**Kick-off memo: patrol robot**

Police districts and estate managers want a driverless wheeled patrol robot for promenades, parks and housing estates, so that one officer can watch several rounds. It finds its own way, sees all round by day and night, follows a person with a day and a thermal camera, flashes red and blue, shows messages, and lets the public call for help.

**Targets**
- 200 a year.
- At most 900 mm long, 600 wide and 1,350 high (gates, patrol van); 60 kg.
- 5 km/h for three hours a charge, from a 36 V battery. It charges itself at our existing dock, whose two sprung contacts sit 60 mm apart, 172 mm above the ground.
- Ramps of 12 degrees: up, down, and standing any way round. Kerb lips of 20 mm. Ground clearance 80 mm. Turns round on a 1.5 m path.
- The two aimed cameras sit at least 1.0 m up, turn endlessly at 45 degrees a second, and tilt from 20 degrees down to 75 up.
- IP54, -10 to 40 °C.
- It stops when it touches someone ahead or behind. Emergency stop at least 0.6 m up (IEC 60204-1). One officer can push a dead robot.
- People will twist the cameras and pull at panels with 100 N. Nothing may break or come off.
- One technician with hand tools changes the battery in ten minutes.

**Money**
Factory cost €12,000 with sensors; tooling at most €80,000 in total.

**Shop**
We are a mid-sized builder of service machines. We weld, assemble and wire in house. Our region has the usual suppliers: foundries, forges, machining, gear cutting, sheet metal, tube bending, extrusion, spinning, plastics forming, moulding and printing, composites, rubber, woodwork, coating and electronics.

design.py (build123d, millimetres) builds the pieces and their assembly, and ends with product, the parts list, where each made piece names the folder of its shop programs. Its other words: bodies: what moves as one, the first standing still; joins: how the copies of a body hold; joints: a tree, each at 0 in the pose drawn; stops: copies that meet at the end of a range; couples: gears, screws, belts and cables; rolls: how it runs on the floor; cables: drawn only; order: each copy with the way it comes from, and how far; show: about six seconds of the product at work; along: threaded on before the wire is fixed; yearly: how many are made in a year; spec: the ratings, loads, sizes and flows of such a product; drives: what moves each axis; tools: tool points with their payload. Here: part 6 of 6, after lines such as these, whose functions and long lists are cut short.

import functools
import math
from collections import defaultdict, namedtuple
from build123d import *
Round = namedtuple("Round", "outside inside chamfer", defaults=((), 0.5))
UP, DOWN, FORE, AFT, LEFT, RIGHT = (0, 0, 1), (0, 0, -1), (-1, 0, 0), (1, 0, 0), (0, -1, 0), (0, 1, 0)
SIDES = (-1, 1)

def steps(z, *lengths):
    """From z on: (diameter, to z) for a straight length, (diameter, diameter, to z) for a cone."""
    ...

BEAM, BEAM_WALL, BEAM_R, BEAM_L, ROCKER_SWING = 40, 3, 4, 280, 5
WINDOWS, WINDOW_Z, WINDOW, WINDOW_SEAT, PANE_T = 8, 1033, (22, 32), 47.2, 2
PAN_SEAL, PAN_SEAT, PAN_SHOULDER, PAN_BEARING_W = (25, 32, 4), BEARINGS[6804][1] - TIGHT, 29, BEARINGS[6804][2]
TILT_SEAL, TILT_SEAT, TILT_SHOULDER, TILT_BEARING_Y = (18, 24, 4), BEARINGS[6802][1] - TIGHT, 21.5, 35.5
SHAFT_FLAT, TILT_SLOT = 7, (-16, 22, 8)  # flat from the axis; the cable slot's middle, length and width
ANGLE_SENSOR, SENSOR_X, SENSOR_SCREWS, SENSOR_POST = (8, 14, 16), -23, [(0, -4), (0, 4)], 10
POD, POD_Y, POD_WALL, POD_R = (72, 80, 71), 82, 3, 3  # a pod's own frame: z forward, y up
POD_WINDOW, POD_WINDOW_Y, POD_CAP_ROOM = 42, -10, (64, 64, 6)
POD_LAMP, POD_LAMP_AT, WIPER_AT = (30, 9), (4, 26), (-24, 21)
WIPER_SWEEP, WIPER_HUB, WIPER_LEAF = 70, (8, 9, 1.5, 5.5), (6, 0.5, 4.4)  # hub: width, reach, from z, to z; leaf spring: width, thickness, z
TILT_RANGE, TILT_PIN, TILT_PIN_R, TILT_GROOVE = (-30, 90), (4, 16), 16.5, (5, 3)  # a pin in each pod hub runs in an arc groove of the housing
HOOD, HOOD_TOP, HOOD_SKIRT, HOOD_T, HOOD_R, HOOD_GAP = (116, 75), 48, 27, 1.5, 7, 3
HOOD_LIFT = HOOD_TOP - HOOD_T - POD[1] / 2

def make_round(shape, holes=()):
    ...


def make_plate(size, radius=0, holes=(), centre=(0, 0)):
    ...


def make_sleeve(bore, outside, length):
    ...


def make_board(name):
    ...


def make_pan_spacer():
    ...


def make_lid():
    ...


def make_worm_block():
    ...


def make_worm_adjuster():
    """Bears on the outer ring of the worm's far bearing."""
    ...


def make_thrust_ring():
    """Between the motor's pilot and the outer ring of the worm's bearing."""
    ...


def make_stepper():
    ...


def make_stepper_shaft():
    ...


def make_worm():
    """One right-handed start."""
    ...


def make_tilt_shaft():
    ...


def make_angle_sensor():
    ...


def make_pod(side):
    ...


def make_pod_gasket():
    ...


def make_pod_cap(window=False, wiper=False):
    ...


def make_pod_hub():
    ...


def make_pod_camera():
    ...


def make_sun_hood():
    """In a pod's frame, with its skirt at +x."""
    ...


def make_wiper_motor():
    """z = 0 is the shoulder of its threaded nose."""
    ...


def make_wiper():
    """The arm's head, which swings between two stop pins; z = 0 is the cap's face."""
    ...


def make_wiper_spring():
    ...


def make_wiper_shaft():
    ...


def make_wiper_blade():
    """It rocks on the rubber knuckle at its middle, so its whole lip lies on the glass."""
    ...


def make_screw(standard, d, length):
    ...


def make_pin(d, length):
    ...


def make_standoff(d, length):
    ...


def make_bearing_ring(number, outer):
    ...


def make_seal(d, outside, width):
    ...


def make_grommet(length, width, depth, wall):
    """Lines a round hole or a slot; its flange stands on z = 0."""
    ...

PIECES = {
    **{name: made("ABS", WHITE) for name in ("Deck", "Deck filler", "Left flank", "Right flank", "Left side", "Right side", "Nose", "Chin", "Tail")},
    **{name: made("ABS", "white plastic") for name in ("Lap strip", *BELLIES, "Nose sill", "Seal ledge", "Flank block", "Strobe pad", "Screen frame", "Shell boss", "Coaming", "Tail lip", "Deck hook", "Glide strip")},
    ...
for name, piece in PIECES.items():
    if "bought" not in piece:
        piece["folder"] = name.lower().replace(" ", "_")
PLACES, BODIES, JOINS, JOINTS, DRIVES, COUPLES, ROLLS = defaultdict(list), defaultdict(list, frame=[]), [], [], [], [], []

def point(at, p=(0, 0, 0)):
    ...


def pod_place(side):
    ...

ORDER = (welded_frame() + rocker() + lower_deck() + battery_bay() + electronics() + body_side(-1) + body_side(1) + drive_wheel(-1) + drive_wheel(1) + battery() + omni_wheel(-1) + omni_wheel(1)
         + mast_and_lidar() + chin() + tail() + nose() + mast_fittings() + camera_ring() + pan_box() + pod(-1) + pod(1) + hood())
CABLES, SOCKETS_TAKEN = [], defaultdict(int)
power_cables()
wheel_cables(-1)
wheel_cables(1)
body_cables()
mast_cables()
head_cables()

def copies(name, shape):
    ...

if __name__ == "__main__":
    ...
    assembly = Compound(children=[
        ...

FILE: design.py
        *copies("Head board", make_board("Head board")),  # Head board
        *copies("Bearing 6804 inner", make_bearing_ring(6804, outer=False)),  # Bearing 6804 inner
        *copies("Bearing 6804 outer", make_bearing_ring(6804, outer=True)),  # Bearing 6804 outer
        *copies("Bearing 6802 inner", make_bearing_ring(6802, outer=False)),  # Bearing 6802 inner
        *copies("Bearing 6802 outer", make_bearing_ring(6802, outer=True)),  # Bearing 6802 outer
        *copies("Bearing 685 inner", make_bearing_ring(685, outer=False)),  # Bearing 685 inner
        *copies("Bearing 685 outer", make_bearing_ring(685, outer=True)),  # Bearing 685 outer
        *copies("Bearing 688 inner", make_bearing_ring(688, outer=False)),  # Bearing 688 inner
        *copies("Bearing 688 outer", make_bearing_ring(688, outer=True)),  # Bearing 688 outer
        *copies("Pan spacer", make_pan_spacer()),  # Pan spacer
        *copies("Head seal", make_seal(*TILT_SEAL)),  # Head seal
        *copies("Pan seal", make_seal(*PAN_SEAL)),  # Pan seal
        *copies("Angle sensor", make_angle_sensor()),  # Angle sensor
        *copies("Standoff M3x10", make_standoff(3, SENSOR_POST)),  # Standoff M3x10
        *copies("Sunk screw M3x12", make_screw("ISO10642", 3, 12)),  # Sunk screw M3x12
        *copies("Worm", make_worm()),  # Worm
        *copies("Worm block", make_worm_block()),  # Worm block
        *copies("Thrust ring", make_thrust_ring()),  # Thrust ring
        *copies("Worm adjuster", make_worm_adjuster()),  # Worm adjuster
        *copies("Stepper", make_stepper()),  # Stepper
        *copies("Stepper shaft", make_stepper_shaft()),  # Stepper shaft
        *copies("Tilt shaft", make_tilt_shaft()),  # Tilt shaft
        *copies("Tilt grommet", make_grommet(TILT_SLOT[2], TILT_SLOT[1], 4, 0.8)),  # Tilt grommet
        *copies("Set screw M2x3", make_screw("ISO4026", 2, 3)),  # Set screw M2x3
        *copies("Set screw M4x4", make_screw("ISO4026", 4, 4)),  # Set screw M4x4
        *copies("Head lid", make_lid()),  # Head lid
        *copies("Sunk screw M3x8", make_screw("ISO10642", 3, 8)),  # Sunk screw M3x8
        *copies("Left pod", make_pod(-1)),  # Left pod
        *copies("Pod hub", make_pod_hub()),  # Pod hub
        *copies("Pin 4x16", make_pin(*TILT_PIN)),  # Pin 4x16
        *copies("Thermal camera", make_pod_camera()),  # Thermal camera
        *copies("Left pod front", make_pod_cap(window=True)),  # Left pod front
        *copies("Thermal window", make_round(Round(steps(0, (POD_WINDOW - 0.4, PANE_T)), (), 0.2))),  # Thermal window
        *copies("Pod gasket", make_pod_gasket()),  # Pod gasket
        *copies("Sunk screw M3x20", make_screw("ISO10642", 3, 20)),  # Sunk screw M3x20
        *copies("Pod back", make_pod_cap()),  # Pod back
        *copies("Hood spacer", make_sleeve(3.2, 7, HOOD_GAP)),  # Hood spacer
        *copies("Hood post", make_sleeve(3.2, 7, HOOD_LIFT)),  # Hood post
        *copies("Sun hood", make_sun_hood()),  # Sun hood
        *copies("Right pod", make_pod(1)),  # Right pod
        *copies("Day camera", make_pod_camera()),  # Day camera
        *copies("Right pod front", make_pod_cap(window=True, wiper=True)),  # Right pod front
        *copies("Day window", make_round(Round(steps(0, (POD_WINDOW - 0.4, PANE_T)), (), 0.2))),  # Day window
        *copies("Wiper motor", make_wiper_motor()),  # Wiper motor
        *copies("Wiper shaft", make_wiper_shaft()),  # Wiper shaft
        *copies("Wiper", make_wiper()),  # Wiper
        *copies("Wiper spring", make_wiper_spring()),  # Wiper spring
        *copies("Pin 2x8", make_pin(2, 8)),  # Pin 2x8
        *copies("Wiper blade", make_wiper_blade()),  # Wiper blade
        *copies("Pod lamp", make_plate((POD_LAMP[0] - 0.2, POD_LAMP[1] - 0.2, 6), POD_LAMP[1])),  # Pod lamp
    ])

product = {
    "name": "Police patrol robot",
    "yearly": 200,
    "pieces": PIECES,
    "bodies": BODIES,
    "joins": JOINS,
    "joints": JOINTS,
    "stops": [{"joint": "rocker", "at": s * ROCKER_SWING, "between": ["Rocker beam-1", f"Rubber buffer-{k + 1}"]} for k, s in enumerate(SIDES)]
             + [{"joint": "tilt", "at": angle, "between": ["Pin 4x16-1", "Head housing-1"]} for angle in TILT_RANGE]
             + [{"joint": "wiper", "at": angle, "between": ["Wiper-1", f"Pin 2x8-{k + 1}"]} for k, angle in enumerate((0, WIPER_SWEEP))],
    "couples": COUPLES,
    "drives": DRIVES,
    "tools": [{"on": "Day camera-1", "at": point(pod_place(1), (0, POD_WINDOW_Y, POD[2] / 2)), "payload_kg": 0}],
    "rolls": {"along": FORE, "wheels": ROLLS},  # it also steers, by the difference of its two drive wheels
    "cables": CABLES,
    "order": ORDER,
    "show": [{"move": {"roll": 400, "pan": 70}, "seconds": 2}, {"move": {"tilt": 60, "wiper": 70}, "seconds": 1.5}, {"light": True, "seconds": 0.5},
             {"move": {"pan": -45, "tilt": -20, "wiper": 0}, "seconds": 2}, {"move": {"roll": 800, "pan": 0, "tilt": 0}, "seconds": 1.5}],
    "spec": {"grams": 60000, "size": [814, 590, 1170], "volts": 36, "ip": 54},
}
